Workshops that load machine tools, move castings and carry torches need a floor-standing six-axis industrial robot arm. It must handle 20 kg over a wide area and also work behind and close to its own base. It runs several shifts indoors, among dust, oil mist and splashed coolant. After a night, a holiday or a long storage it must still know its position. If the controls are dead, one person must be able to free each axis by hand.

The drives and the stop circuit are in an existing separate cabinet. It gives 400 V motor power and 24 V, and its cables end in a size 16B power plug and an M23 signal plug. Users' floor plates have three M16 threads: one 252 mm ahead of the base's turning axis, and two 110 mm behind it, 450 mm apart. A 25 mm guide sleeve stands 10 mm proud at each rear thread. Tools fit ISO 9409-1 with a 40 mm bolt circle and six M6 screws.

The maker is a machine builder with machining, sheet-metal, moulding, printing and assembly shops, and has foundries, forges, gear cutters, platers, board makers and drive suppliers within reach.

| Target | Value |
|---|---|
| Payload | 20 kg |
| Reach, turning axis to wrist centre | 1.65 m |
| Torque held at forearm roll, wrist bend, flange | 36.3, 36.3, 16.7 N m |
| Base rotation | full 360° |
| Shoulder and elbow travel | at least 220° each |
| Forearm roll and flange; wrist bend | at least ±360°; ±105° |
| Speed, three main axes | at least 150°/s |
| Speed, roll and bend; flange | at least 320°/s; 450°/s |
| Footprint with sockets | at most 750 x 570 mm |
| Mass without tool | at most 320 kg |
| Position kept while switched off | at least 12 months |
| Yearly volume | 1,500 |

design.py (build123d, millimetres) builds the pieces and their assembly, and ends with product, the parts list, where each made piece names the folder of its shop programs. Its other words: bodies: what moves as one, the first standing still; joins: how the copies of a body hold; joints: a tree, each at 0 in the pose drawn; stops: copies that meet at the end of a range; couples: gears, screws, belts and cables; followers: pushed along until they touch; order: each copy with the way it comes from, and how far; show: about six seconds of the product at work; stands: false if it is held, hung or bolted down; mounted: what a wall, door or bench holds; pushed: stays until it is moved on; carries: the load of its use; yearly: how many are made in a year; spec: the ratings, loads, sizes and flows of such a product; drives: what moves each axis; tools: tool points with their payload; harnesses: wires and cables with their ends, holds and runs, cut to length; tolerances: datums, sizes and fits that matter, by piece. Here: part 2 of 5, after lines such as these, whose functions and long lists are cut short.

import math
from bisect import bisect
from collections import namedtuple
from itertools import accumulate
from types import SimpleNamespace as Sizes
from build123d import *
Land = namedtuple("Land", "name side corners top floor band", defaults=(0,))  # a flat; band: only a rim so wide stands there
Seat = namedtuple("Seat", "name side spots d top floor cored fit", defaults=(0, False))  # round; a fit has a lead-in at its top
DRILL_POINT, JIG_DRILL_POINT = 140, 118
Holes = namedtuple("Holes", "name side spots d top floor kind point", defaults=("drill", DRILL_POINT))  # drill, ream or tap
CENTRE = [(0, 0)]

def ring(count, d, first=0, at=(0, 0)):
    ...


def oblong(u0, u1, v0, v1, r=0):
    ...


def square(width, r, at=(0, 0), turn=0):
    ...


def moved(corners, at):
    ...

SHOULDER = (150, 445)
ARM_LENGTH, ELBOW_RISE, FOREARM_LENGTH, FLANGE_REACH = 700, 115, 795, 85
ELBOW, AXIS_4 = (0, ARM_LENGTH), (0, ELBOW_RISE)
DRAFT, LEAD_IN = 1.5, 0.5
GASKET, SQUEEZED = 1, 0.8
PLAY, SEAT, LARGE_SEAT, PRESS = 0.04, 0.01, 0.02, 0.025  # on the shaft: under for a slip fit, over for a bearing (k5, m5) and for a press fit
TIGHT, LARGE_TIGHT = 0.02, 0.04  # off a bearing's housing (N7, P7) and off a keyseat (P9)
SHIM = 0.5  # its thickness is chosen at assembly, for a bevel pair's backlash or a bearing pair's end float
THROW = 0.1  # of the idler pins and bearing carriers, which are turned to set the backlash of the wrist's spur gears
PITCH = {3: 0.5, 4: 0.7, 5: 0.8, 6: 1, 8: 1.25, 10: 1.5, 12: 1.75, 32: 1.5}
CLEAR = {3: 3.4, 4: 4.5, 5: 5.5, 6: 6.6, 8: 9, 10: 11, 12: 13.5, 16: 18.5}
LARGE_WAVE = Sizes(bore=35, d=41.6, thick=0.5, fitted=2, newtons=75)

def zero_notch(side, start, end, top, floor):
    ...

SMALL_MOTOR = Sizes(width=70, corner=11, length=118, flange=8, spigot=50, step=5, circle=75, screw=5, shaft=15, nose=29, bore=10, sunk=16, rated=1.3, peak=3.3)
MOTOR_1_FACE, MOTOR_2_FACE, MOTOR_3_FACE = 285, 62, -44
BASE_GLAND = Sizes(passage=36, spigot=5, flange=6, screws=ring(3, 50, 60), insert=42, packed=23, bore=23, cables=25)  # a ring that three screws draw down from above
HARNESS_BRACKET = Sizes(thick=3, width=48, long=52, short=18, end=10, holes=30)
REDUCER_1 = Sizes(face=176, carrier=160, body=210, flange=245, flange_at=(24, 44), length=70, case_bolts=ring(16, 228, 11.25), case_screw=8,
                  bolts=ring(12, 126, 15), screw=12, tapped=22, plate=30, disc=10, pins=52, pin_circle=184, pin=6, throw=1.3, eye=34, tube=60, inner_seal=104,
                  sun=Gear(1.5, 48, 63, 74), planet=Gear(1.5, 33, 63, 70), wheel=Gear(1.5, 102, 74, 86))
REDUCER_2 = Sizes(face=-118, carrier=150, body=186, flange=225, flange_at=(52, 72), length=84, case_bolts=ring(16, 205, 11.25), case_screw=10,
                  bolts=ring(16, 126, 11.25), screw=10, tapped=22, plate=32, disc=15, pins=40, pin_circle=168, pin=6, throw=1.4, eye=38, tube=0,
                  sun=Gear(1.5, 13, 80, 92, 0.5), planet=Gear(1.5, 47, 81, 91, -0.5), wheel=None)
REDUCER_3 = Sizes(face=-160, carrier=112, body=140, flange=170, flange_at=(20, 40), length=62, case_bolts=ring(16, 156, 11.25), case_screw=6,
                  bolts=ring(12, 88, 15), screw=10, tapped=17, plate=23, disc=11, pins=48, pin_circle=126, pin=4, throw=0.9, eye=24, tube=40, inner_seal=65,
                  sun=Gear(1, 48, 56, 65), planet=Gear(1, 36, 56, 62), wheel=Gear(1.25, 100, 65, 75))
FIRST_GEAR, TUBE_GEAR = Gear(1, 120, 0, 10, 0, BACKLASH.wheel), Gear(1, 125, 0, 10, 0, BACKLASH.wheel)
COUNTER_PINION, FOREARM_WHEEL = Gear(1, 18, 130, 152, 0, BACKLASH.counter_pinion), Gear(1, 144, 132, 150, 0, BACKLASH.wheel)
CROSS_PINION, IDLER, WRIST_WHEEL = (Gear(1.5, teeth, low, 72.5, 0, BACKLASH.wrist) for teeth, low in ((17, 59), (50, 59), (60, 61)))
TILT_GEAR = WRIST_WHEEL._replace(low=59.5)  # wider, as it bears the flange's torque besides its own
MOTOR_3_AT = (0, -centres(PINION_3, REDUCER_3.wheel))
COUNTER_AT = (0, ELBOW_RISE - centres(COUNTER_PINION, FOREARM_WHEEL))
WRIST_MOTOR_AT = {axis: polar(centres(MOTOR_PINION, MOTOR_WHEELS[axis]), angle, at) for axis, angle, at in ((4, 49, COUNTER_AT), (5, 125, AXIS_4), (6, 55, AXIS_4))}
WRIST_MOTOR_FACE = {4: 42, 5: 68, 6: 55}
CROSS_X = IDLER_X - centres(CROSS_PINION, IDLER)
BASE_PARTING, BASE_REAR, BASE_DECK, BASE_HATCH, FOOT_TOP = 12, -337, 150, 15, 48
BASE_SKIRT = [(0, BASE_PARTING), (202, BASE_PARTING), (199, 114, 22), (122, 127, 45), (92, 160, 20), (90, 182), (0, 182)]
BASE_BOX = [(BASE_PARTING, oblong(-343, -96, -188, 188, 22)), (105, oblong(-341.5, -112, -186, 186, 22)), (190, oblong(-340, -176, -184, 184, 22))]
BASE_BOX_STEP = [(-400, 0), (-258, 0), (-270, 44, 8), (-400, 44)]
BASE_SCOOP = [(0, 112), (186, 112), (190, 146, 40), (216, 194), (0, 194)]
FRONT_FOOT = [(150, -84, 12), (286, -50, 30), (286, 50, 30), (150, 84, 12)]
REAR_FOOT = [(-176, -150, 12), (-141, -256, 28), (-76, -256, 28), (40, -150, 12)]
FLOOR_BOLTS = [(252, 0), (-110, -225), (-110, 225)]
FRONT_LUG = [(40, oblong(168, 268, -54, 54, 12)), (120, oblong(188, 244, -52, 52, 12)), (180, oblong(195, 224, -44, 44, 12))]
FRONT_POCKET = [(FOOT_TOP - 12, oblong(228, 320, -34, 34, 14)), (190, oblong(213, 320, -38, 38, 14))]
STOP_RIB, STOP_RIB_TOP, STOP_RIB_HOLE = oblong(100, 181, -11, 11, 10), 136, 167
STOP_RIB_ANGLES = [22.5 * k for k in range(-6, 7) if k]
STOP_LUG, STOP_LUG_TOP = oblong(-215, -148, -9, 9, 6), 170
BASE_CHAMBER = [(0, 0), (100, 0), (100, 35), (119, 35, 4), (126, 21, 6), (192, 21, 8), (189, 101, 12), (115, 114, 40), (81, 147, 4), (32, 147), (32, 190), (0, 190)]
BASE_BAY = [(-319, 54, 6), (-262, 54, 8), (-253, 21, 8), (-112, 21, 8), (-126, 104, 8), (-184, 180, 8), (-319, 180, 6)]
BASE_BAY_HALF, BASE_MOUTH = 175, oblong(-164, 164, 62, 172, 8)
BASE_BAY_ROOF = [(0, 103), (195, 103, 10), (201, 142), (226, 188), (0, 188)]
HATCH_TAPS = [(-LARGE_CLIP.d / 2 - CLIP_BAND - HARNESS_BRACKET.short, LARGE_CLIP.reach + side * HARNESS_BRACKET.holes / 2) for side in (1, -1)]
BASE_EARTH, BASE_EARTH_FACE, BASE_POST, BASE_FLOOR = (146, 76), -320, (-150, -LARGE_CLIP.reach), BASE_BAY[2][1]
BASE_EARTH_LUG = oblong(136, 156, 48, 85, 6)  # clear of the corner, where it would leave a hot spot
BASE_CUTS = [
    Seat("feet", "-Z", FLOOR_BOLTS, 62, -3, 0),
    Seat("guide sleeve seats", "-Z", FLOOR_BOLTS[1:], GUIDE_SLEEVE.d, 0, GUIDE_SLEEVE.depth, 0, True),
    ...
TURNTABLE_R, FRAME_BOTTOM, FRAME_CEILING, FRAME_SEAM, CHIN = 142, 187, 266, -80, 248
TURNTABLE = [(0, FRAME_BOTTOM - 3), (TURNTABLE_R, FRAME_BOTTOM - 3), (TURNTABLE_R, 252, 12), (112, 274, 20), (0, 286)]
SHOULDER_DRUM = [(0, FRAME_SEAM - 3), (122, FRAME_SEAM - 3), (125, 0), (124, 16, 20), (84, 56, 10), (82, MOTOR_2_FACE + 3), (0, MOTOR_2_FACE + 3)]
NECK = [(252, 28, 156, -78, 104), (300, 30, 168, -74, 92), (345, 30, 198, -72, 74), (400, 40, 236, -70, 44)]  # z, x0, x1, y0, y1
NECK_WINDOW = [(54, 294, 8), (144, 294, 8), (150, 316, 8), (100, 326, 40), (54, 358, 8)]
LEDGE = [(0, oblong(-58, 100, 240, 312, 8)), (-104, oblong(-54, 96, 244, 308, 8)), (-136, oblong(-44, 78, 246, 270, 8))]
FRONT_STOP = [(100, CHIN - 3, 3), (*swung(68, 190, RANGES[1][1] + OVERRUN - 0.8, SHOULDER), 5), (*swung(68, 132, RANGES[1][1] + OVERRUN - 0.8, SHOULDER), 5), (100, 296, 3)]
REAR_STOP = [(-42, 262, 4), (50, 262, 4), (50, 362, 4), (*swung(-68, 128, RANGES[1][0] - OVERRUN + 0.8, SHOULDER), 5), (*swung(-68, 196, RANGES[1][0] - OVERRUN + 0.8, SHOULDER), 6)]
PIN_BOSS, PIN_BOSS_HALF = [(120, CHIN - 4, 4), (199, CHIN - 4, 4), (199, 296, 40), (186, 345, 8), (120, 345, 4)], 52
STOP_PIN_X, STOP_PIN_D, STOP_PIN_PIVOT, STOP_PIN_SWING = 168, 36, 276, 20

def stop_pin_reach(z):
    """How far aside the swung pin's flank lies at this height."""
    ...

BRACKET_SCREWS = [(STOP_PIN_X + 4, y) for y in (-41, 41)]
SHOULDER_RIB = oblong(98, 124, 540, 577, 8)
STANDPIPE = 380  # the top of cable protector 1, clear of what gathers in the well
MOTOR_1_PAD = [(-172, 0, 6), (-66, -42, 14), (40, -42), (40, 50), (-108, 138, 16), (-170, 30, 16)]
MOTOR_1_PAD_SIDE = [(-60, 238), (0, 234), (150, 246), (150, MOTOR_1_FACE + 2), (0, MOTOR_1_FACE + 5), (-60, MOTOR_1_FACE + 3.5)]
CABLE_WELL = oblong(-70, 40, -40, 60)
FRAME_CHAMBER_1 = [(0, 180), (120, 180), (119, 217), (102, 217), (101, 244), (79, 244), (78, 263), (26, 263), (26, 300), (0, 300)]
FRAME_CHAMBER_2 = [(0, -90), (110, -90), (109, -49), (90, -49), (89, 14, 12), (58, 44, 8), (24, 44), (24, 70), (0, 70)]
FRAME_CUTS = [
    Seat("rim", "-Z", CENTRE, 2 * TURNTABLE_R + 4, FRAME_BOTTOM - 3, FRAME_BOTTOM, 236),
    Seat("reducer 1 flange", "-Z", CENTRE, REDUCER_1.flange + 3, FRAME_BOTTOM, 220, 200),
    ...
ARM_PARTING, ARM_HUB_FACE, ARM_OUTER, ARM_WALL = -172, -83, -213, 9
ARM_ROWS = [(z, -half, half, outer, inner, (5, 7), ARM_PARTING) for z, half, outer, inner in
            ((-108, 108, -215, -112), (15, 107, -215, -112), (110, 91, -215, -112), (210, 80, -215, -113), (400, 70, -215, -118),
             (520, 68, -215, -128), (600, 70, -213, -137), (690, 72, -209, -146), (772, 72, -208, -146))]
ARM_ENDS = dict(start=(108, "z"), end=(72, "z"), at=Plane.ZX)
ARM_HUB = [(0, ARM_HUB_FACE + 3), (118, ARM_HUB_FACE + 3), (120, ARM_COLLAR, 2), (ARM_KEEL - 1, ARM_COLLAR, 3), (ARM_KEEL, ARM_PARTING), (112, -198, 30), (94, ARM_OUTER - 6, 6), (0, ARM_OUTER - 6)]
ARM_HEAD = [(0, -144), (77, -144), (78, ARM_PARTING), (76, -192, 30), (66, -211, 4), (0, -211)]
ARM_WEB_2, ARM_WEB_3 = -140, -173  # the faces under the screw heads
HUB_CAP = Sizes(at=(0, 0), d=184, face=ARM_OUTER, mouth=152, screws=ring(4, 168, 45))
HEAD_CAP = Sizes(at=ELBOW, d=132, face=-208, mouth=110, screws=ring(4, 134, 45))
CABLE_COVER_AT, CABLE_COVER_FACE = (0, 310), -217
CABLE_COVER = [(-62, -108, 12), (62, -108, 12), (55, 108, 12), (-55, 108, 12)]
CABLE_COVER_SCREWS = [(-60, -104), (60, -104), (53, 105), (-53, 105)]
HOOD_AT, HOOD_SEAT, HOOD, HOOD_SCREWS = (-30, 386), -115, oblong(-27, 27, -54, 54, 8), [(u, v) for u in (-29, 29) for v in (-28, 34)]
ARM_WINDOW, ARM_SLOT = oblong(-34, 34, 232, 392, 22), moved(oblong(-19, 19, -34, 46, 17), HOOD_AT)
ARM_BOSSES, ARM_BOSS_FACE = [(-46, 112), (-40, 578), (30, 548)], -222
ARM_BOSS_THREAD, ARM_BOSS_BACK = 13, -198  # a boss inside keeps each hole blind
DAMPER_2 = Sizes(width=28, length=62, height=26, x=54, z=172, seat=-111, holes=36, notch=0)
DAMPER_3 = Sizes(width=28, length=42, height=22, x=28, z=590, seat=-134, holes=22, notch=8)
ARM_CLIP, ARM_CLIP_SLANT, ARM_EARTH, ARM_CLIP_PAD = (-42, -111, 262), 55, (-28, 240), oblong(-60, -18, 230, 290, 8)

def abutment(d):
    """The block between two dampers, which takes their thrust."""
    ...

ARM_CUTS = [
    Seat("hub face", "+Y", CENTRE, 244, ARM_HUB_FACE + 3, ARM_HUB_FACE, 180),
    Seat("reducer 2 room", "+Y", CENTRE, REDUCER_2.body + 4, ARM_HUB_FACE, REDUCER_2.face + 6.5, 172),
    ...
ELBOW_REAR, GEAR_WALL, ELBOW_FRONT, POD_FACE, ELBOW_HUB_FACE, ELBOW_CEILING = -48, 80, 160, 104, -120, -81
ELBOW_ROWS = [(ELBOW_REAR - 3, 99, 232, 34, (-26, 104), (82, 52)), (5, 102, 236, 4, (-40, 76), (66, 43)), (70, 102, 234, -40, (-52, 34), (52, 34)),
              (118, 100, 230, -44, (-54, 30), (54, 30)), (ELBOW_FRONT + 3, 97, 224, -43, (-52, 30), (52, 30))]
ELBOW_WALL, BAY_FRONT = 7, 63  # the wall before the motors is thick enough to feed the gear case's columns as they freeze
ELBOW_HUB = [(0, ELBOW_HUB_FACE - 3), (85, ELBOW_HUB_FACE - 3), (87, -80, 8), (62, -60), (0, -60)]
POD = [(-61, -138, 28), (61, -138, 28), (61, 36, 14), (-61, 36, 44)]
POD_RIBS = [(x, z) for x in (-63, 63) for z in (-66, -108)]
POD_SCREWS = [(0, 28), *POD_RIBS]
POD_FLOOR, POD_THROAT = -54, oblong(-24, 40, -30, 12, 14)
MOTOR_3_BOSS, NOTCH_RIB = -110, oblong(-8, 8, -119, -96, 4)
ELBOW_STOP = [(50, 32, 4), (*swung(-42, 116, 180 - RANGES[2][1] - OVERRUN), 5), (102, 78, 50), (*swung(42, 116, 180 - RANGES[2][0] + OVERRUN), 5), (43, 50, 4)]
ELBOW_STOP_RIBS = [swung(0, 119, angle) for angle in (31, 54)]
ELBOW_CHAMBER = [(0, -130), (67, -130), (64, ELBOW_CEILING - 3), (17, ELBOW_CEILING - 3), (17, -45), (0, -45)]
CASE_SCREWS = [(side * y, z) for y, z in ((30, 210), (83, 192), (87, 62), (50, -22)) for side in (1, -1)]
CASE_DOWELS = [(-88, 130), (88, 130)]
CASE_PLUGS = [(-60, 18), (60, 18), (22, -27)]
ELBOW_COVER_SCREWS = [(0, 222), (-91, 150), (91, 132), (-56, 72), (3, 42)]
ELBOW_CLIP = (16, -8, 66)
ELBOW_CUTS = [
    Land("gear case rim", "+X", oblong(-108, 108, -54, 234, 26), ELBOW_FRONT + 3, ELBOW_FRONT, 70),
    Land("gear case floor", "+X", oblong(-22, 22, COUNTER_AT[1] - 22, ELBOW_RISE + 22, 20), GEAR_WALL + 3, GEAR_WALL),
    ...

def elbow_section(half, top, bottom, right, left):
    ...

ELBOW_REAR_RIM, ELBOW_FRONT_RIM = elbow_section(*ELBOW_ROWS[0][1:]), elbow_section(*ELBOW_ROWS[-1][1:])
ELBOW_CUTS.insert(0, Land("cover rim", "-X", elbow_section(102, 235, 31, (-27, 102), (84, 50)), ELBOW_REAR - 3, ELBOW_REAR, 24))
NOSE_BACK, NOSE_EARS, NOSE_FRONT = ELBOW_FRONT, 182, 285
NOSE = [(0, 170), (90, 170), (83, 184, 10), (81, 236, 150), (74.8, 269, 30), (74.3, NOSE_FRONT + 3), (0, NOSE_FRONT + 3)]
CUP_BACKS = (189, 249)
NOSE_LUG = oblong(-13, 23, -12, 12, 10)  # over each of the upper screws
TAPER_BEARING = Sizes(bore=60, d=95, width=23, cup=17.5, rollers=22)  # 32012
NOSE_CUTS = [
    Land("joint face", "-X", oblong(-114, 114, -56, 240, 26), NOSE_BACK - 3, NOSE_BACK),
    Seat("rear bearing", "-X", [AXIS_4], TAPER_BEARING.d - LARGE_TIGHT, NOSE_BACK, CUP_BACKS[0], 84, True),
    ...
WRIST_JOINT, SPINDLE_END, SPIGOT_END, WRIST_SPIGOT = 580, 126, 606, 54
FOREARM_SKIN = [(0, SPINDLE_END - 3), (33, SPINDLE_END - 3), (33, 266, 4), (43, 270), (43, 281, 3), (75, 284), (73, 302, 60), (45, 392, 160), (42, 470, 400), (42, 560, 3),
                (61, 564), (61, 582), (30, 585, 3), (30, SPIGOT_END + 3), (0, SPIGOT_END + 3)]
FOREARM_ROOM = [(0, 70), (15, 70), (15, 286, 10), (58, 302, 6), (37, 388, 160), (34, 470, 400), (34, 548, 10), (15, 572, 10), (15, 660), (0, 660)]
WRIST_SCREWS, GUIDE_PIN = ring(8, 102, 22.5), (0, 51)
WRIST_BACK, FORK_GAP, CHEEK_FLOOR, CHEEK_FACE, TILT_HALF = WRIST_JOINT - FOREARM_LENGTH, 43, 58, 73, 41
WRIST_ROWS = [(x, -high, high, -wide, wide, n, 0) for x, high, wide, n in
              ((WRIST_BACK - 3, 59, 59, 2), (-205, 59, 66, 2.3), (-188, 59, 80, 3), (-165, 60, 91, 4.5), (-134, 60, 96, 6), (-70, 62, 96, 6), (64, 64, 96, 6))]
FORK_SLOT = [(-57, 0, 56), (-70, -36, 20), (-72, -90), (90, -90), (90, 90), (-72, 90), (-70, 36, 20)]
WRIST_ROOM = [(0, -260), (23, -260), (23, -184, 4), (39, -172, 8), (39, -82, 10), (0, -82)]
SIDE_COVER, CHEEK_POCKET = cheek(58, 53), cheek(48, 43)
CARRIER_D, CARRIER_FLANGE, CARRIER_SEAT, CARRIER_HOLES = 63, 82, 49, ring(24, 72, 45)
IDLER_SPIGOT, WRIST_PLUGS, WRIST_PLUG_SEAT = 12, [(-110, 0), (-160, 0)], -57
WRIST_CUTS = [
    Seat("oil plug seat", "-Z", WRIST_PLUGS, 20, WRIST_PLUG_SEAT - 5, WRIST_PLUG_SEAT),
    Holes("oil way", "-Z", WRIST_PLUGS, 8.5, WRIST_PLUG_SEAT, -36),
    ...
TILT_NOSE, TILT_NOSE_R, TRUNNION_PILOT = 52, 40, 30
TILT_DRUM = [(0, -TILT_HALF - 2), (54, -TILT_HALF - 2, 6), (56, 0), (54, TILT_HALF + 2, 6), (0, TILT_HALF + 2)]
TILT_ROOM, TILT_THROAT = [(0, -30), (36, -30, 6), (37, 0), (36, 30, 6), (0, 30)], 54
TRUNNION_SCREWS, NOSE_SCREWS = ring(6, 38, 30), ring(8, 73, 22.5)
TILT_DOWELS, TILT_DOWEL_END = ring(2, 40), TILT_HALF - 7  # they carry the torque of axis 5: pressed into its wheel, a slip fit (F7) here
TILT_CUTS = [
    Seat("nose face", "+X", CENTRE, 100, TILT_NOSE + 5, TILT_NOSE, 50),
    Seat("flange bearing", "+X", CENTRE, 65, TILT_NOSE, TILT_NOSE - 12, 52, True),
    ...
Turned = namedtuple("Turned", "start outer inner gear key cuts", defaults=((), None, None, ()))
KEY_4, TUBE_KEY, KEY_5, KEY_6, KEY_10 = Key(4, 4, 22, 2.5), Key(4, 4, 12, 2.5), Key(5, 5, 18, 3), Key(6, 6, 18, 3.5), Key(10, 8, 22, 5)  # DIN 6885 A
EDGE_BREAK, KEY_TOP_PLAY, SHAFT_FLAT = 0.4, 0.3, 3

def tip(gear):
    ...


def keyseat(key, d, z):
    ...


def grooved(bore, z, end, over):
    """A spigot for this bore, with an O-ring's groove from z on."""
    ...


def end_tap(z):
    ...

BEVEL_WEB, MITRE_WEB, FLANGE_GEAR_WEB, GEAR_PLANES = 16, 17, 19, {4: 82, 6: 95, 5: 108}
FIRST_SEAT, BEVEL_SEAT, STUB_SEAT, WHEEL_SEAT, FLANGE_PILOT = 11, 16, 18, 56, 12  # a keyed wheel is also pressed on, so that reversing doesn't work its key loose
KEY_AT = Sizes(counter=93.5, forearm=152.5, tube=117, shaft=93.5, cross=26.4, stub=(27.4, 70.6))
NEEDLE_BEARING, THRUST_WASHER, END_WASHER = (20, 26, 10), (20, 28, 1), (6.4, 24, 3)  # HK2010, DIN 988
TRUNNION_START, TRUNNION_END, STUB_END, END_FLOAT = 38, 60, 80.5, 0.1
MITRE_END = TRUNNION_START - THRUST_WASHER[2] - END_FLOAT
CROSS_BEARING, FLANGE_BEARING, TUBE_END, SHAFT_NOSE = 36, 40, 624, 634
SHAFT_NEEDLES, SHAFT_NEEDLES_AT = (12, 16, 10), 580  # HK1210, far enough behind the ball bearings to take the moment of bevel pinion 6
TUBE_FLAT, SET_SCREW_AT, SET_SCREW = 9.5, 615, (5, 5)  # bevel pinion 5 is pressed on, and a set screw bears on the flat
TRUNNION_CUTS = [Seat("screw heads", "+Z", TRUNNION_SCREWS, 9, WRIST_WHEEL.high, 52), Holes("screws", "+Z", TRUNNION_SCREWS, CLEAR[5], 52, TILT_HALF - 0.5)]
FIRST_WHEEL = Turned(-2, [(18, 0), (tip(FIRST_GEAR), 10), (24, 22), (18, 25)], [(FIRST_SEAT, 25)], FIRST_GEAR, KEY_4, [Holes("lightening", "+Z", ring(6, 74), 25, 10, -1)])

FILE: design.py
TUBE_WHEEL = Turned(0, [(tip(TUBE_GEAR), 10), (27, 18)], [(20, 18)], TUBE_GEAR, TUBE_KEY, FIRST_WHEEL.cuts)
# The forearm's wheel is dished back over its lock nut, so that the countershaft passes its rim with both bearings and its own wheel already pressed on.
LOCK_NUT_FACE = 139
SPINDLE_WHEEL = Turned(FOREARM_WHEEL.low, [(tip(FOREARM_WHEEL), FOREARM_WHEEL.high), (72, 166)], [(126, LOCK_NUT_FACE), (WHEEL_SEAT, 166)], FOREARM_WHEEL, KEY_10,
                       [Holes("lightening", "+Z", ring(8, 100, 22.5), 20, FOREARM_WHEEL.high, LOCK_NUT_FACE - 1)])
FIRST_END = [(10 + SEAT, GEAR_WALL), (FIRST_SEAT + PRESS, 107)]
COUNTERSHAFT = Turned(GEAR_WALL - 8, [*FIRST_END, (15, COUNTER_PINION.low), (tip(COUNTER_PINION), COUNTER_PINION.high), (15, NOSE_BACK), (10 + SEAT, NOSE_BACK + 8)],
                      gear=COUNTER_PINION, cuts=[keyseat(KEY_4, FIRST_SEAT, KEY_AT.counter)])
DRIVE_TUBE = Turned(GEAR_PLANES[5], [(20 + SEAT, SPINDLE_END + 12), (22, SPIGOT_END - 12), (20 + SEAT, TUBE_END)],
                    [(13, SHAFT_NEEDLES_AT), (SHAFT_NEEDLES[1] - TIGHT, SHAFT_NEEDLES_AT + 14), (SHAFT_NEEDLES[1] + 0.2, TUBE_END)],
                    cuts=[keyseat(TUBE_KEY, 20, KEY_AT.tube), Land("flat", "+X", oblong(-10, 10, SET_SCREW_AT - 3.5, SET_SCREW_AT + 3.5, 3.3), 10, TUBE_FLAT)])
DRIVE_SHAFT = Turned(GEAR_WALL - 8, [*FIRST_END, (SHAFT_NEEDLES[0], TUBE_END), (10 + SEAT, SHAFT_NOSE), (8 + PRESS, 647)],
                     cuts=[keyseat(KEY_4, FIRST_SEAT, KEY_AT.shaft), Land("flat", "+X", oblong(-14, 14, SHAFT_NOSE + 1, 656, 6), 4, SHAFT_FLAT)])
CROSS_SHAFT = Turned(BEVEL_WEB + 0.3, [(BEVEL_SEAT + PRESS, CROSS_BEARING + 0.3), (17 + SEAT, 56), (21, CROSS_PINION.low), (tip(CROSS_PINION), CROSS_PINION.high)], gear=CROSS_PINION,
                     cuts=[end_tap(BEVEL_WEB + 0.3), keyseat(KEY_5, BEVEL_SEAT, KEY_AT.cross)])
IDLER_BEARING, IDLER_SCREW_SEAT, IDLER_PIN_END = IDLER.high - 12, 64.5, 75.5
IDLER_WHEEL = Turned(IDLER.low, [(tip(IDLER), IDLER.high)], [(43, IDLER_BEARING), (47 - TIGHT, IDLER.high)], IDLER)
IDLER_PIN = Turned(CHEEK_FLOOR - 4, [(IDLER_SPIGOT - SEAT, CHEEK_FLOOR), (30, IDLER_BEARING), (25 - SEAT, IDLER.high), (23.9, IDLER.high + 1.3), (25 - SEAT, IDLER_PIN_END)],
                   cuts=[Seat("screw head", "+Z", CENTRE, 14, IDLER_PIN_END, IDLER_SCREW_SEAT), Holes("screw", "+Z", CENTRE, CLEAR[8], IDLER_SCREW_SEAT, CHEEK_FLOOR - 5),
                         Holes("pin spanner", "+Z", ring(2, 19), 2.5, IDLER_PIN_END, IDLER_PIN_END - 4)])
BEARING_CARRIER = Turned(CROSS_BEARING, [(44, 43), (CARRIER_D - SEAT, CARRIER_SEAT), (CARRIER_FLANGE, 54), (44, 58)], [(35 - SEAT, 56), (31, 58)],
                         cuts=[Holes("screws", "+Z", moved(CARRIER_HOLES, (0, THROW)), CLEAR[4], 54, CARRIER_SEAT - 1), Holes("oil ways", "+Z", ring(2, 53, 90), 6, 54, 42)])
TILT_WHEEL = Turned(TRUNNION_START, [(TRUNNION_PILOT - SEAT, TILT_HALF), (50 + SEAT, CHEEK_FLOOR), (54, TILT_GEAR.low), (tip(TILT_GEAR), TILT_GEAR.high)], [(20, TILT_GEAR.high)],
                    TILT_GEAR, cuts=[*TRUNNION_CUTS, Holes("dowels", "-Z", TILT_DOWELS, 5, TILT_HALF, TILT_HALF + 9, "ream")])
TRUNNION = Turned(TRUNNION_START, [*TILT_WHEEL.outer[:2], (54, TRUNNION_END)], [(NEEDLE_BEARING[1] - TIGHT, TRUNNION_END)],
                  cuts=[TRUNNION_CUTS[0]._replace(top=TRUNNION_END), TRUNNION_CUTS[1]])
STUB_WHEEL = Turned(WRIST_WHEEL.low, [(tip(WRIST_WHEEL), WRIST_WHEEL.high), (34, STUB_END)], [(STUB_SEAT, STUB_END)], WRIST_WHEEL, KEY_6,
                    [Holes("lightening", "+Z", ring(6, 57), 18, WRIST_WHEEL.high, WRIST_WHEEL.low - 1)])
STUB_SHAFT = Turned(MITRE_WEB + 0.3, [(STUB_SEAT + PRESS, MITRE_END), (NEEDLE_BEARING[0], WRIST_WHEEL.low), (STUB_SEAT + PRESS, STUB_END)],
                    cuts=[end_tap(MITRE_WEB + 0.3), *(keyseat(KEY_6, STUB_SEAT, z) for z in KEY_AT.stub)])
TOOL_SCREWS = ring(6, 40, 30)  # ISO 9409-1-40: spigot 50, bore 25 H7, pin 6, with six M6
FLANGE_BACK, FLANGE_SCREWS, FLANGE_DOWELS = FLANGE_BEARING + 0.2, ring(6, 21), ring(2, 30, 90)  # the screws clamp the bearing between the flange and its gear
TOOL_FLANGE = Turned(31, [(FLANGE_PILOT - SEAT, FLANGE_BACK), (40 + SEAT, 50), (46, 52), (50, FLANGE_REACH)], [(0, FLANGE_REACH - 8), (25, FLANGE_REACH)],
                     cuts=[Holes("gear screws", "-Z", FLANGE_SCREWS, 5, FLANGE_BACK, FLANGE_BACK + 15, "tap"), Holes("gear dowels", "-Z", FLANGE_DOWELS, 5, FLANGE_BACK, FLANGE_BACK + 9, "ream"),
                           Holes("tool screws", "+Z", TOOL_SCREWS, 6, FLANGE_REACH, FLANGE_REACH - 13, "tap"), Holes("tool pin", "+Z", [(20, 0)], 6, FLANGE_REACH, FLANGE_REACH - 8, "ream"),
                           zero_notch("+X", (0, 66), (0, 71), 25, 23)])
NOSE_CAP_GAP = 0.1  # so that the cap clamps the bearing
NOSE_CAP = Turned(50, [(65 - PLAY, TILT_NOSE + NOSE_CAP_GAP), (2 * TILT_NOSE_R, 56), (67, 62)], [(56, 55), (62, 62)],
                  cuts=[Holes("screws", "+Z", NOSE_SCREWS, CLEAR[3], 56, TILT_NOSE - 1), zero_notch("+Z", (0, -43), (0, -36), 56, 54.5)])
PROTECTOR_GROOVE, INSERT_SEAT, GLAND_TOP = 4, STANDPIPE - BASE_GLAND.spigot - BASE_GLAND.packed, STANDPIPE + BASE_GLAND.flange
PROTECTOR_1 = Turned(BASE_DECK + 6, [(REDUCER_1.tube, FRAME_CEILING - 3), (64, FRAME_CEILING), *grooved(REDUCER_1.tube, FRAME_CEILING + PROTECTOR_GROOVE, 290, LARGE_TIGHT), (59, STANDPIPE)],
                     [(BASE_GLAND.passage, INSERT_SEAT), (BASE_GLAND.insert, STANDPIPE)], cuts=[Holes("gland screws", "+Z", BASE_GLAND.screws, 4, STANDPIPE, STANDPIPE - 12, "tap", JIG_DRILL_POINT)])
GLAND_RING = Turned(STANDPIPE - BASE_GLAND.spigot, [(BASE_GLAND.insert - 0.2, STANDPIPE), (PROTECTOR_1.outer[-1][0], GLAND_TOP)], [(BASE_GLAND.passage, GLAND_TOP)],
                    cuts=[Holes("screws", "+Z", BASE_GLAND.screws, CLEAR[4], GLAND_TOP, STANDPIPE - 1)])
PROTECTOR_3 = Turned(ARM_WEB_3, [(REDUCER_3.tube, ELBOW_CEILING - 3), (44, ELBOW_CEILING), *grooved(REDUCER_3.tube, ELBOW_CEILING + PROTECTOR_GROOVE, POD_FLOOR, LARGE_TIGHT)], [(34, POD_FLOOR)])
MOUTH_BUSHES = {"Large mouth bush": PROTECTOR_1.inner[0][0], "Small mouth bush": PROTECTOR_3.inner[0][0]}
STOP_PIN = Turned(152, [(STOP_PIN_D, STOP_PIN_PIVOT + 13)], cuts=[Holes("pivot", "+X", [(0, STOP_PIN_PIVOT)], 10.1, 18, -19, "ream")])
SPINDLE_THREAD = (55, 2)
SPINDLE = Turned(SPINDLE_END, [(SPINDLE_THREAD[0], 136), (52, 140), (WHEEL_SEAT + LARGE_TIGHT, 166.5), (60 + LARGE_SEAT, 194), (59, 244), (60 + LARGE_SEAT, 272), (80, 287)],
                 [(42, SPINDLE_END + 12 + LARGE_WAVE.fitted), (35, SPINDLE_END + 22)])
# The spacer is ground to the length that preloads its pair of taper bearings, so that the lock nut is drawn tight and clamps wheel and cones.
BEARING_SPACER = Turned(CUP_BACKS[0], [(68, CUP_BACKS[1])], [(TAPER_BEARING.bore + 0.2, CUP_BACKS[1])])
SPIGOT_GROOVE = 584
FOREARM_END = Turned(568, [(116, WRIST_JOINT), *grooved(WRIST_SPIGOT, SPIGOT_GROOVE, SPIGOT_END, -PLAY)], [(0, SPIGOT_END - 20), (35, SPIGOT_END - 12), (42, SPIGOT_END)])
FOREARM_NECK = 88
FOREARM_CUTS = [keyseat(KEY_10, WHEEL_SEAT, KEY_AT.forearm), Holes("wrist screws", "+Z", WRIST_SCREWS, CLEAR[6], WRIST_JOINT, FOREARM_END.start - 1),
                Holes("guide pin", "+Z", [GUIDE_PIN], 6, WRIST_JOINT, WRIST_JOINT - 8, "ream"), zero_notch("+X", (0, 283), (0, 292), 75, 71)]

# ---- Bought bevel pairs: the apex is the origin; hub and bore are (diameter, end)
Bevel = namedtuple("Bevel", "module teeth mate face web hub bore")
APEX = FOREARM_LENGTH + CROSS_X
BEVEL_HUB, BEVEL_BORE = [(30, 33), (23, CROSS_BEARING - SHIM)], [(BEVEL_SEAT, CROSS_BEARING - SHIM)]
BEVEL_PINION_5 = Bevel(1.5, 20, 40, 9, 23, [(26, 36), (28, APEX - SPIGOT_END)], [(16, APEX - SHAFT_NOSE - END_FLOAT), (19, APEX - TUBE_END - 0.5), (20 - TIGHT, APEX - SPIGOT_END)])
SET_SCREW_HOLE = Holes("set screw", "+X", [(0, APEX - SET_SCREW_AT)], SET_SCREW[0], BEVEL_PINION_5.hub[-1][0] / 2, TUBE_FLAT, "tap")
BEVEL_WHEEL_5 = Bevel(1.5, 40, 20, 9, BEVEL_WEB, [(52, 21), *BEVEL_HUB], BEVEL_BORE)
BEVEL_PINION_6 = Bevel(1, 20, 40, 6, 15.2, [(13, APEX - SHAFT_NOSE)], [(8, APEX - SHAFT_NOSE)])
BEVEL_WHEEL_6 = Bevel(1, 40, 20, 6, BEVEL_WEB, [(34, 19), *BEVEL_HUB], BEVEL_BORE)
MITRE = Bevel(2.5, 20, 20, 11, MITRE_WEB, [(29, MITRE_END)], [(STUB_SEAT, MITRE_END)])
FLANGE_GEAR = MITRE._replace(web=FLANGE_GEAR_WEB, hub=[(42, 31), (48, FLANGE_BEARING - SHIM)], bore=[(FLANGE_PILOT, FLANGE_BEARING - SHIM)])
SHIMS = {"Bevel shim": (BEVEL_SEAT, 22), "Flange shim": (40, 50), "Axis 5 shim": (60, 65)}

# ---- Bought bearings and seals (bore, outside, width)
BEARINGS = {"6000": (10, 26, 8), "6003": (17, 35, 10), "6004": (20, 42, 12), "6005": (25, 47, 12), "6800": (10, 19, 5), "61810": (50, 65, 7)}
CROSSED_ROLLER_BEARING_D = 40  # bore
CROSSED_ROLLER_BEARING_OD = 65  # outer diameter
CROSSED_ROLLER_BEARING_B = 10  # width
CROSSED_ROLLER_BEARING_PITCH = 52.0  # rollers' circle
CROSSED_ROLLER_BEARING_ROLLER = 3.8  # roller diameter, about
CROSSED_ROLLER_BEARING_SEAM = 65  # diameter at which the split shows
SHIELD_SUNK = 0.4
SEALS = {1: (60, 80, 8), 3: (40, 52, 7), 4: (80, 100, 10), 5: (50, 62, 7), "tube": (22, 35, 7), "shaft": (12, 16, 3)}
SEAL_OVERSIZE = 0.2

# ---- Sheet pieces and what the rear panel carries, seen from behind
PANEL_THICK, PLATE_THICK, BRACKET_THICK, PANEL_LIP = 4, 4, 5, 16
PANEL_INSIDE = BASE_REAR - SQUEEZED
STOP_BRACKET = oblong(-22, 22, stop_pin_reach(CHIN - BRACKET_THICK) - BRACKET_SCREWS[1][1], 10, 3)  # takes the wear; the frame's pocket takes a hard stop
POWER_SOCKET_AT, SIGNAL_SOCKET_AT, BATTERY_AT = (-112, 117), (-46, 146), (-26, 88)
POWER_CUTOUT, POWER_SCREWS = oblong(-18, 18, -43, 43, 3), [(u, v) for u in (-16, 16) for v in (-51.5, 51.5)]  # heavy-duty bulkhead housing, size 16B
SIGNAL_CUTOUT, SIGNAL_SCREWS = 20, ring(4, 28, 45)  # M23 flange socket
BOARD_THICK, STANDOFF = 1.6, 20
MEASURING_BOARD = Sizes(at=(70, 135), length=150, width=62, holes=[(u, v) for u in (-70, 0, 70) for v in (-26.5, 26.5)])
BRAKE_BOARD = Sizes(at=(70, 83), length=170, width=36, holes=[(u, v) for u in (-80, 80) for v in (-13.5, 13.5)])
BUTTONS = [(-30 + 19 * k, 0) for k in range(6)]
# The buttons end 6 below the face of their guard, each behind a hole for one finger.
GUARD = Sizes(outline=oblong(BUTTONS[0][0] - 14, BUTTONS[-1][0] + 14, -21, 21, 6), thick=3, gap=8, screws=[((BUTTONS[k][0] + BUTTONS[k + 1][0]) / 2, v) for k in (0, 4) for v in (-14, 14)])
GUARD_HOLES = [(15, BUTTONS), (CLEAR[4], GUARD.screws)]
EARTH_AT = (-150, 90)
PLATE_CUTS = [Holes("harness bracket", "+Z", HATCH_TAPS, 5, PLATE_THICK, -2 * PITCH[5], "tap")]
HARNESS_BRACKET_CUTS = [Holes("clip screw", side, [at], 6, 0, HARNESS_BRACKET.thick + 2 * PITCH[6], "tap") for side, at in (("-Z", (HARNESS_BRACKET.short, 0)), ("-X", (0, HARNESS_BRACKET.long)))]

# ---- Torch, in the flange's coordinates
TORCH_TIP, TORCH_LEAN, HOLDER_PLATE = (32, 0, 230), 38, 9


# ======== Sculpted bodies

def cross_section(x, y0, y1, z0, z1, n, mid, slope, side):
    """The outline across X at x: y0 to y1 wide at height mid, z0 to z1 high. n: 2 an ellipse, 3 full, 6 nearly square; (above, below) if they differ. Both halves lean in from mid by slope, the draft."""
    y, half, edges = (y0 + y1) / 2, (y1 - y0) / 2, []
    for high, power in zip((z1 - mid, z0 - mid), n if isinstance(n, tuple) else (n, n)):
        if abs(high) < 1e-6:
            edges.append(Edge.make_line((x, y1, mid), (x, y0, mid)))
            continue
        lean = min(slope * abs(high), 0.6 * half)
        turns = [k * math.pi / 400 for k in range(401)]
        rise = [abs(math.sin(t)) ** (2 / power) if 0 < k < 400 else 0 for k, t in enumerate(turns)]
        fine = [Vector(x, y + (half - lean * r) * math.copysign(abs(math.cos(t)) ** (2 / power), math.cos(t)), mid + high * r) for t, r in zip(turns, rise)]
        run = [0, *accumulate((b - a).length for a, b in zip(fine, fine[1:]))]
        spots = [(bisect(run, s := run[-1] * k / 12) - 1, s) for k in range(1, 12)]
        points = [fine[0], *(fine[i] + (fine[i + 1] - fine[i]) * ((s - run[i]) / (run[i + 1] - run[i])) for i, s in spots), fine[-1]]
        ways = [Vector(0, -lean, way * high).normalized() * (run[-1] / 12) for way in (1, -1)]
        edges.append(Edge.make_spline(points, ways, parameters=list(range(13)), scale=False))
    return Wire([edges[side < 0], Edge.make_line((x, y0, mid), (x, y1, mid))] if side else edges)


def rounded(s, depth, how):
    """Rows that close the end s over depth: a "dome", a barrel about "y" or "z" (which narrows at its tip, for draft), or "flat" with an edge of that radius."""
    x, y0, y1, z0, z1, n, mid = s
    y, out = (y0 + y1) / 2, []
    for f in (0.12, 0.2, 0.3, 0.4, 0.5, 0.6, 0.7, 0.8, 0.87, 0.93, 0.97, 0.99, 1):
        fy, fz = {"dome": (f, f), "y": (1, f), "z": (f, 1 - (1 - f) ** 4 * 1.3), "flat": (1, 1)}[how]
        edge = abs(depth) * (1 - f) * (how == "flat")
        out.append((x + depth * (1 - math.sqrt(1 - f * f)), y + (y0 - y) * fy + edge, y + (y1 - y) * fy - edge, mid + (z0 - mid) * fz + edge, mid + (z1 - mid) * fz - edge, n, mid))
    return out


def even(rows):
    """Rows at even steps, on curves that pass through the given ones and never overshoot them: a loft through uneven sections bulges."""
    flat = [(*r[:5], *(r[5] if isinstance(r[5], tuple) else (r[5], r[5])), r[6]) for r in rows]
    steps = [math.hypot(b[0] - a[0], max(abs(v - u) for u, v in zip(a[1:5], b[1:5]))) for a, b in zip(flat, flat[1:])]
    rates = [[(v - u) / h for u, v in zip(a, b)] for a, b, h in zip(flat, flat[1:], steps)]
    slopes = [rates[0], *([2 * p * q / (p + q) if p * q > 0 else 0 for p, q in zip(a, b)] for a, b in zip(rates, rates[1:])), rates[-1]]
    out, count = [], min(max(round(sum(steps) / 15), 20), 40)
    for i in range(count):
        s, k = i * sum(steps) / (count - 1), 0
        while k < len(steps) - 1 and s > steps[k]:
            s, k = s - steps[k], k + 1
        t, h = s / steps[k], steps[k]
        r = [(1 + 2 * t) * (1 - t) ** 2 * a + t * (1 - t) ** 2 * h * p + t * t * (3 - 2 * t) * b + t * t * (t - 1) * h * q for a, b, p, q in zip(flat[k], flat[k + 1], slopes[k], slopes[k + 1])]
        out.append((*r[:5], (r[5], r[6]), r[7]))
    return out


def laid(rows, wall, start, end, past):
    rows = [(*r[:5], r[5] if len(r) > 5 else 2.5, r[6] if len(r) > 6 else (r[3] + r[4]) / 2) for r in rows]
    if wall:
        slope = lambda k, i: (rows[min(k + 1, len(rows) - 1)][i] - rows[max(k - 1, 0)][i]) / (rows[min(k + 1, len(rows) - 1)][0] - rows[max(k - 1, 0)][0])
        rows = [(r[0], *(r[i] + wall * math.hypot(1, slope(k, i)) * (1 if i % 2 else -1) for i in range(1, 5)), *r[5:]) for k, r in enumerate(rows)]
    for way, how in ((1, start), (-1, end)):
        first, rest = (rows[0], rows[1:]) if way > 0 else (rows[-1], rows[-2::-1])
        first = (first[0] + way * (wall if how else -past * bool(wall)), *first[1:])
        rows = ((rounded(first, way * max(how[0] - wall, 1), how[1]) if how else [first]) + rest)[::way]
    return even(rows)


def body(rows, wall=0.0, start=None, end=None, side=0, past=1.0, draft=1.5, at=Plane.XY):
    """A smooth solid along X through rows (x, y0, y1, z0, z1, n, mid); n and mid may be left off; mid = z0 (a flat bottom) is for solid bodies with square or dome ends only.
    start, end: (depth, "dome", "y", "z" or "flat") closes that end inside the first or last x, round or with an edge radius, and the next row lies further in than depth; None cuts it square and leaves it open.
    With wall: the room inside, which runs past an open end. side: 1 or -1 gives only what lies above or below mid; a room then reaches 1 past it, so that a half shell is the one less the other. at: where X, Y and Z lie."""
    rows = [(*r[:6], r[6] - side * bool(wall)) for r in laid(rows, wall, start, end, past)]
    near = [(rows[max(k - 1, 0)], rows[min(k + 1, len(rows) - 1)]) for k in range(len(rows))]
    steep = [min(math.hypot(1, max(abs(b[1] - a[1]), abs(b[2] - a[2])) / (b[0] - a[0])), 4) for a, b in near]
    return Solid.make_loft([at * cross_section(*r, math.tan(math.radians(draft)) * s, side) for r, s in zip(rows, steep)])


# ======== Sketches and features

def level(axis, at):
    """The sketch plane across an axis."""
    return {"X": Plane.YZ.offset(at), "Y": Plane.XZ.offset(-at), "Z": Plane.XY.offset(at)}[axis[-1]]


def point(axis, spot, at):
    return level(axis, at).from_local_coords(tuple(spot))


def bends(corners, inset=0, least=1):
    """Start, middle and end of each rounded corner of an outline, which is first moved inward by inset."""
    spots = [Vector(c[0], c[1]) for c in corners]
    way = math.copysign(1, sum(a.cross(b).Z for a, b in zip(spots, spots[1:] + spots[:1])))
    out = []
    for k, p in enumerate(spots):
        a, b = (p - spots[k - 1]).normalized(), (spots[(k + 1) % len(spots)] - p).normalized()
        half = math.atan2(a.cross(b).Z, a.dot(b)) / 2 * way
        inward = Vector(0, 0, way).cross(a + b).normalized()
        p, r = p + inward * (inset / math.cos(half)), (*corners[k], 0)[2]
        r = r and max(r - math.copysign(1, half) * inset, least)
        reach = r * abs(math.tan(half))
        out.append((p - a * reach, p + inward * math.copysign(r / math.cos(half) - r, half), p + b * reach))
    return out


def outline(corners, inset=0):
    arcs, edges = bends(corners, inset), []
    for (start, middle, end), following in zip(arcs, arcs[1:] + arcs[:1]):
        if (end - start).length > 1e-6:
            edges.append(Edge.make_three_point_arc(start, middle, end))
        if (following[0] - end).length > 1e-6:
            edges.append(Edge.make_line(end, following[0]))
    return Wire(edges)


def sketch(axis, at, corners, inset=0):
    return level(axis, at) * Face(outline(corners, inset))


def half_section(profile):
    """The sketch of a round piece about Z, from corners (r, z)."""
    return sketch("Y", 0, profile)


def rod(axis, profile, at=(0, 0)):
    """A round body along an axis, from corners (r, place on the axis)."""
    along = point(axis, (0, 0), 1)
    return Plane(point(axis, at, 0), x_dir=(0, 0, -1) if axis[-1] != "Z" else (-1, 0, 0), z_dir=along) * Solid.revolve(half_section(profile), 360, Axis.Z)


def peg(axis, at, d, start, end, draft=0):
    return rod(axis, [(0, start), (d / 2 + abs(end - start) * math.tan(math.radians(draft)), start), (d / 2, end), (0, end)], at)


def prism(axis, corners, start, end, inset=0):
    return Solid.extrude(sketch(axis, start, corners, inset), point(axis, (0, 0), end - start))


def stack(axis, layers, edge=0, ruled=True):
    """A loft through layers (place, corners, inset); edge rounds the rim of the last."""
    solid = Solid.make_loft([level(axis, at) * outline(*layer) for at, *layer in layers], ruled)
    along = point(axis, (0, 0), 1)
    rim = [e for e in solid.edges() if all(abs((e @ t).dot(along) - layers[-1][0]) < 1e-4 for t in (0, 0.5, 1))]
    return solid.fillet(edge, rim) if edge else solid


def pad(axis, corners, start, end, edge=0, draft=DRAFT, inset=0):
    """An outline raised from start to end with draft."""
    return stack(axis, [(start, corners, inset), (end, corners, inset + abs(end - start) * math.tan(math.radians(draft)))], edge)


def drill_depth(cut):
    """How far the drill's full diameter goes in ahead of a tap or reamer."""
    return abs(cut.top - cut.floor) + {"drill": 0, "ream": 1, "tap": 2 * PITCH.get(cut.d, 0)}[cut.kind]


def drill_size(cut):
    return {"drill": cut.d, "ream": round(cut.d - 0.2, 1), "tap": round(cut.d - PITCH.get(cut.d, 0) + 0.001, 1)}[cut.kind]


def removed(cut):
    """The solids that a machined feature takes away."""
    out = 1 if cut.side[0] == "+" else -1
    if isinstance(cut, Land):
        return [prism(cut.side, cut.corners, cut.floor, cut.top + out * 0.2)]
    r, top = cut.d / 2, cut.top + out * 0.2
    if isinstance(cut, Seat):
        mouth = [(r, cut.top - out * LEAD_IN), (r + LEAD_IN + 0.2, top)] if cut.fit else [(r, top)]
        profile = [(0, cut.floor), (r, cut.floor), *mouth, (0, top)]
    else:
        core, end = drill_size(cut) / 2, cut.top - out * drill_depth(cut)
        step = [] if cut.kind == "drill" else [(core, cut.floor), (r, cut.floor)]
        profile = [(0, end - out * core / math.tan(math.radians(cut.point / 2))), (core, end), *step, (r, top), (0, top)]
    return [rod(cut.side, profile, spot) for spot in cut.spots]


def machine(cuts):
    """Cuts the lands and seats one by one, then the holes of each kind, out of the part that is being built."""
    for cut in cuts:
        if not isinstance(cut, Holes):
            add(removed(cut), mode=Mode.SUBTRACT, clean=False)
    for kind in ("drill", "ream", "tap"):
        if holes := [hole for cut in cuts if isinstance(cut, Holes) and cut.kind == kind for hole in removed(cut)]:
            add(holes, mode=Mode.SUBTRACT, clean=False)


# ======== Castings: each is its skin, less its cored room, less what is machined

def base_skin():
    box = stack("Z", [(z, [(x - 40 * (x < -300), y, r) for x, y, r in plan]) for z, plan in BASE_BOX], 10)
    behind = prism("Y", [(-420, 0), *[(plan[0][0], z + 20 * k) for k, (z, plan) in zip((-1, 1), BASE_BOX[::2])], (-420, 210)], -200, 200)
    feet = [FRONT_FOOT, REAR_FOOT, [(x, -y, r) for x, y, r in REAR_FOOT]]
    with BuildPart() as skin:
        add(rod("Z", BASE_SKIRT))
        add(box.cut(behind).cut(rod("Z", BASE_SCOOP), prism("Y", BASE_BOX_STEP, -200, 200)))
        add([pad("Z", foot, BASE_PARTING, FOOT_TOP + 2, 6, 3) for foot in feet])
        add([peg("Z", at, 56, BASE_PARTING, -3, 5) for at in FLOOR_BOLTS])
        add(stack("Z", FRONT_LUG, 6, ruled=False).cut(stack("Z", FRONT_POCKET)))
        rib = pad("Z", STOP_RIB, 108, STOP_RIB_TOP, 2, 3)
        add([rib.rotate(Axis.Z, angle) for angle in STOP_RIB_ANGLES])
        add(pad("Z", STOP_LUG, 108, STOP_LUG_TOP, 2))
    return skin.part


def base_room():
    bay = prism("Y", BASE_BAY, -BASE_BAY_HALF, BASE_BAY_HALF).cut(rod("Z", BASE_BAY_ROOF))
    return rod("Z", BASE_CHAMBER).fuse(bay, prism("X", BASE_MOUTH, -360, -300)).cut(prism("X", BASE_EARTH_LUG, BASE_EARTH_FACE - 3, BASE_EARTH_FACE + 14))


def make_base():
    with BuildPart() as base:
        add(base_skin())
        add(base_room(), mode=Mode.SUBTRACT)
        machine(BASE_CUTS)
    return base.part


def frame_skin():
    neck = [(z, [(x0, 0, 200), (x0 + 5, y0, 18), (x1 - 8, y0, 24), (x1, 0, 200), (x1 - 10, y1, 24), (x0 + 5, y1, 18)]) for z, x0, x1, y0, y1 in NECK]
    with BuildPart() as skin:
        add(rod("Z", TURNTABLE))
        add(stack("Z", neck, ruled=False))
        add(rod("Y", SHOULDER_DRUM, SHOULDER))
        add(prism("Z", MOTOR_1_PAD, 220, 300) & prism("X", MOTOR_1_PAD_SIDE, -200, 60))
        add(stack("Y", LEDGE, 3))
        for corners, right, left, edge in ((FRONT_STOP, -106, 98, 0), (REAR_STOP, -108, 36, 0), (PIN_BOSS, -PIN_BOSS_HALF, PIN_BOSS_HALF, 2),
                                           (SHOULDER_RIB, -78, 34, 3)):
            add(pad("Y", corners, 0, right, edge).fuse(pad("Y", corners, 0, left, edge)))
    return skin.part


def frame_rooms():
    well = prism("Z", CABLE_WELL, MOTOR_1_FACE + 5.5, 372)
    return [rod("Z", FRAME_CHAMBER_1).fuse(well), rod("Y", FRAME_CHAMBER_2, SHOULDER), prism("Y", NECK_WINDOW, -56, 130)]


def make_frame():
    with BuildPart() as frame:
        add(frame_skin())
        add(frame_rooms(), mode=Mode.SUBTRACT)
        machine(FRAME_CUTS)
    return frame.part

def arm_skin():
    with BuildPart() as skin:
        add(body(ARM_ROWS, **ARM_ENDS))
        add([rod("Y", ARM_HUB), rod("Y", ARM_HEAD, ELBOW)])
        add(pad("Y", moved(CABLE_COVER, CABLE_COVER_AT), -190, CABLE_COVER_FACE - 3, draft=4, inset=-3))
        add([pad("Y", oblong(-d.x - d.width / 2, d.x + d.width / 2, d.z - d.length / 2, d.z + d.length / 2, 6), -160, d.seat + 3, draft=3, inset=-4) for d in (DAMPER_2, DAMPER_3)])
        add([pad("Y", abutment(d), d.seat, d.seat + d.height - 1, draft=2, inset=-1) for d in (DAMPER_2, DAMPER_3)])
        add(pad("Y", abutment(DAMPER_2), DAMPER_2.seat + DAMPER_2.height, DAMPER_2.seat, draft=3, inset=12), mode=Mode.SUBTRACT)
        add(pad("Y", ARM_CLIP_PAD, -122, ARM_CLIP[1] + 3, draft=5))
        add(pad("Y", moved(oblong(-38.5, 38.5, -57, 57, 10), HOOD_AT), -165, HOOD_SEAT + 3))
        add([rod("Y", [(0, -205), (12, -205), (10, ARM_BOSS_FACE, 2), (0, ARM_BOSS_FACE)], at) for at in ARM_BOSSES])
        add([peg("Y", at, 18, ARM_PARTING - 10, CABLE_COVER_FACE - 3, 3) for at in moved(CABLE_COVER_SCREWS, CABLE_COVER_AT)])
        add([peg("Y", at, 17, ARM_PARTING - 2, HEAD_CAP.face - 3, 2) for at in moved(HEAD_CAP.screws, ELBOW)])
    return skin.part


def arm_room():
    webs = [peg("Y", (0, 0), 216, ARM_WEB_2 - 3, -70), peg("Y", ELBOW, 196, ARM_WEB_3 - 3, -70)]
    with BuildPart() as room:
        add(body(ARM_ROWS, ARM_WALL, **ARM_ENDS))
        add(webs, mode=Mode.SUBTRACT)
        add([peg("Y", at, 16, ARM_OUTER, ARM_BOSS_BACK, 15) for at in ARM_BOSSES + moved(CABLE_COVER_SCREWS, CABLE_COVER_AT)], mode=Mode.SUBTRACT)
        add([peg("Y", cap.at, cap.mouth, ARM_WEB_3 - 8, -250, DRAFT) for cap in (HUB_CAP, HEAD_CAP)])
        add([pad("Y", ARM_WINDOW, -190, -250), pad("Y", ARM_SLOT, -150, -85), peg("Y", ELBOW, 43, -190, -115, DRAFT)])
    return room.part


def arm_hub_hollow():
    return peg("Y", (0, 0), REDUCER_2.body - 6, -70, REDUCER_2.face + 6, 3)


def make_lower_arm():
    with BuildPart() as arm:
        add(arm_skin())
        add([arm_room(), arm_hub_hollow()], mode=Mode.SUBTRACT)
        machine(ARM_CUTS)
    return arm.part


def elbow_body(inset=0):
    return stack("X", [(x, elbow_section(*row), inset) for x, *row in ELBOW_ROWS], ruled=False)


def elbow_skin():
    with BuildPart() as skin:
        add(elbow_body())
        add(stack("Y", [(POD_FACE + 3, POD), (0, POD, -2.5), (POD_FLOOR - 9, POD)], 8))
        add(rod("Y", ELBOW_HUB))
        add(rod("Y", [(0, -58), (31, -58), (28, MOTOR_3_BOSS, 6), (0, MOTOR_3_BOSS)], MOTOR_3_AT))
        add(pad("Y", NOTCH_RIB, -58, MOTOR_3_BOSS))
        add(pad("Y", ELBOW_STOP, -84, -131, 2))
        add([rod("Y", [(0, -90), (11, -90), (9, -129, 4), (0, -129)], at) for at in ELBOW_STOP_RIBS])
        add([rod("Y", [(0, -46), (8, -46, 6), (10, 0), (8, POD_FACE + 3), (0, POD_FACE + 3)], at) for at in POD_RIBS])
    return skin.part


def elbow_rooms():
    inner = elbow_body(ELBOW_WALL)
    whole = oblong(-150, 150, -100, 300)
    with BuildPart() as bay:
        add(inner & prism("X", whole, -100, BAY_FRONT))
        add(prism("Y", POD, POD_FLOOR - 8, 120, 1), mode=Mode.SUBTRACT)
        add(prism("Y", oblong(0, GEAR_WALL, POD[0][1], POD[2][1]), ELBOW_HUB_FACE, 120, 1), mode=Mode.SUBTRACT)  # the pod joins the gear wall, so that no fin of sand stands between them
        add(rod("Y", [(max(r - 1, 0), y - 1, *rest) for r, y, *rest in ELBOW_HUB]), mode=Mode.SUBTRACT)
        add([peg("X", at, 14, -60, -26) for at in ELBOW_COVER_SCREWS], mode=Mode.SUBTRACT)
        add([pad("X", square(SMALL_MOTOR.width + 2, 11, WRIST_MOTOR_AT[axis]), BAY_FRONT + 1, WRIST_MOTOR_FACE[axis] - 3) for axis in (4, 6)], mode=Mode.SUBTRACT)
        add(pad("X", moved(oblong(-30, 10, -10, 10, 6), ELBOW_CLIP[1:]), BAY_FRONT + 1, ELBOW_CLIP[0]), mode=Mode.SUBTRACT)
    with BuildPart() as pod:
        add(stack("Y", [(POD_FACE + 3, POD, 5), (0, POD, 4), (POD_FLOOR, POD, 7)], 3))
        add(pad("Y", square(86, 9, MOTOR_3_AT), POD_FLOOR - 1, MOTOR_3_FACE + 3), mode=Mode.SUBTRACT)
        add(peg("Y", POD_SCREWS[0], 13, 80, 120), mode=Mode.SUBTRACT)
        add([prism("Z", POD_THROAT, 10, 50), rod("Y", ELBOW_CHAMBER)])
        add(bay.part)
    with BuildPart() as case:
        add(inner & prism("X", whole, GEAR_WALL - 1, 200))
        add([peg("X", at, 20, 70, 170) for at in CASE_SCREWS + CASE_DOWELS], mode=Mode.SUBTRACT)
        add([peg("X", at, 36, 70, GEAR_WALL + 2) for at in (AXIS_4, COUNTER_AT)], mode=Mode.SUBTRACT)
        add([peg("X", at, 14, 70, GEAR_WALL + 4) for at in ring(4, SMALL_MOTOR.circle, 45, WRIST_MOTOR_AT[5])], mode=Mode.SUBTRACT)
    return [pod.part, case.part]


def make_elbow_housing():
    with BuildPart() as housing:
        add(elbow_skin())
        add(elbow_rooms(), mode=Mode.SUBTRACT)
        machine(ELBOW_CUTS)
    return housing.part


def tube_housing_skin():
    with BuildPart() as skin:
        add(pad("X", ELBOW_FRONT_RIM, NOSE_BACK - 3, NOSE_EARS - 7, 4, 3))
        add(rod("X", NOSE, AXIS_4))
        add([rod("X", [(0, NOSE_BACK - 3), (13, NOSE_BACK - 3), (11, NOSE_EARS, 2), (0, NOSE_EARS)], at) for at in CASE_SCREWS + CASE_PLUGS])
        lug = pad("X", NOSE_LUG, NOSE_BACK - 3, NOSE_EARS - 4, 2, 3)
        add([Pos(0, y, z) * Rot(math.degrees(math.atan2(z - ELBOW_RISE, y)), 0, 0) * lug for y, z in CASE_SCREWS if z > ELBOW_RISE])
    return skin.part


def tube_housing_room():
    return rod("X", [(0, 125), (43, 125), (44.5, NOSE_BACK - 3), (44, 197), (66, 199, 8), (64, 239, 8), (43.5, 241), (43, NOSE_FRONT + 3), (41, 320), (0, 320)], AXIS_4)


def make_tube_housing():
    with BuildPart() as housing:
        add(tube_housing_skin())
        add(tube_housing_room(), mode=Mode.SUBTRACT)
        machine(NOSE_CUTS)
    return housing.part


def wrist_skin():
    with BuildPart() as skin:
        add(body(WRIST_ROWS, end=(WRIST_ROWS[-1][0], "z"), at=Plane((0, 0, 0), (1, 0, 0), (0, 1, 0))))
        for s in (1, -1):
            extrude(sketch("Y", s * (CHEEK_FACE + 2.5), oblong(-250, 100, -100, 100)), 40, dir=(0, s, 0), mode=Mode.SUBTRACT)
            add(pad("Y", CHEEK_POCKET, s * (CHEEK_FACE + 3), s * (CHEEK_FLOOR + 2), 3, 3, 2), mode=Mode.SUBTRACT)
    return skin.part


def wrist_rooms():
    return [rod("X", WRIST_ROOM), prism("Y", FORK_SLOT, -FORK_GAP, FORK_GAP)]


def make_wrist_housing():
    with BuildPart() as housing:
        add(wrist_skin())
        add(wrist_rooms(), mode=Mode.SUBTRACT)
        machine(WRIST_CUTS)
    return housing.part


def tilt_skin():
    return rod("Y", TILT_DRUM).fuse(peg("X", (0, 0), 2 * TILT_NOSE_R, 0, TILT_NOSE + 5))


def tilt_room():
    return rod("Y", TILT_ROOM).fuse(peg("X", (0, 0), TILT_THROAT, 0, 100))


def make_tilting_body():
    with BuildPart() as tilt:
        add(tilt_skin())
        add(tilt_room(), mode=Mode.SUBTRACT)
        machine(TILT_CUTS)
    return tilt.part


def make_forearm():
    with BuildPart() as forearm:
        revolve(half_section(FOREARM_SKIN), Axis.Z)
        revolve(half_section(FOREARM_ROOM), Axis.Z, mode=Mode.SUBTRACT)
        back, front = SPINDLE_END - 5, SPIGOT_END + 5
        revolve(half_section([(0, back), (0, SPINDLE_END), *steps(SPINDLE.start, SPINDLE.outer, after=200), (100, SPINDLE.outer[-1][1]), (100, back)]), Axis.Z, mode=Mode.SUBTRACT)
        revolve(half_section([(FOREARM_NECK / 2, 555), (FOREARM_NECK / 2, FOREARM_END.start), *steps(FOREARM_END.start, FOREARM_END.outer, before=116), (0, SPIGOT_END), (0, front), (100, front), (100, 555)]),
                Axis.Z, mode=Mode.SUBTRACT)
        for start, seats in ((SPINDLE_END, SPINDLE.inner), (FOREARM_END.inner[0][1], FOREARM_END.inner[1:])):
            blind = {"after" if start == SPINDLE_END else "before": 1}
            revolve(half_section([(0, start), *steps(start, seats, inside=True, **blind), (0, seats[-1][1])]), Axis.Z, mode=Mode.SUBTRACT)
        machine(FOREARM_CUTS)
    return forearm.part
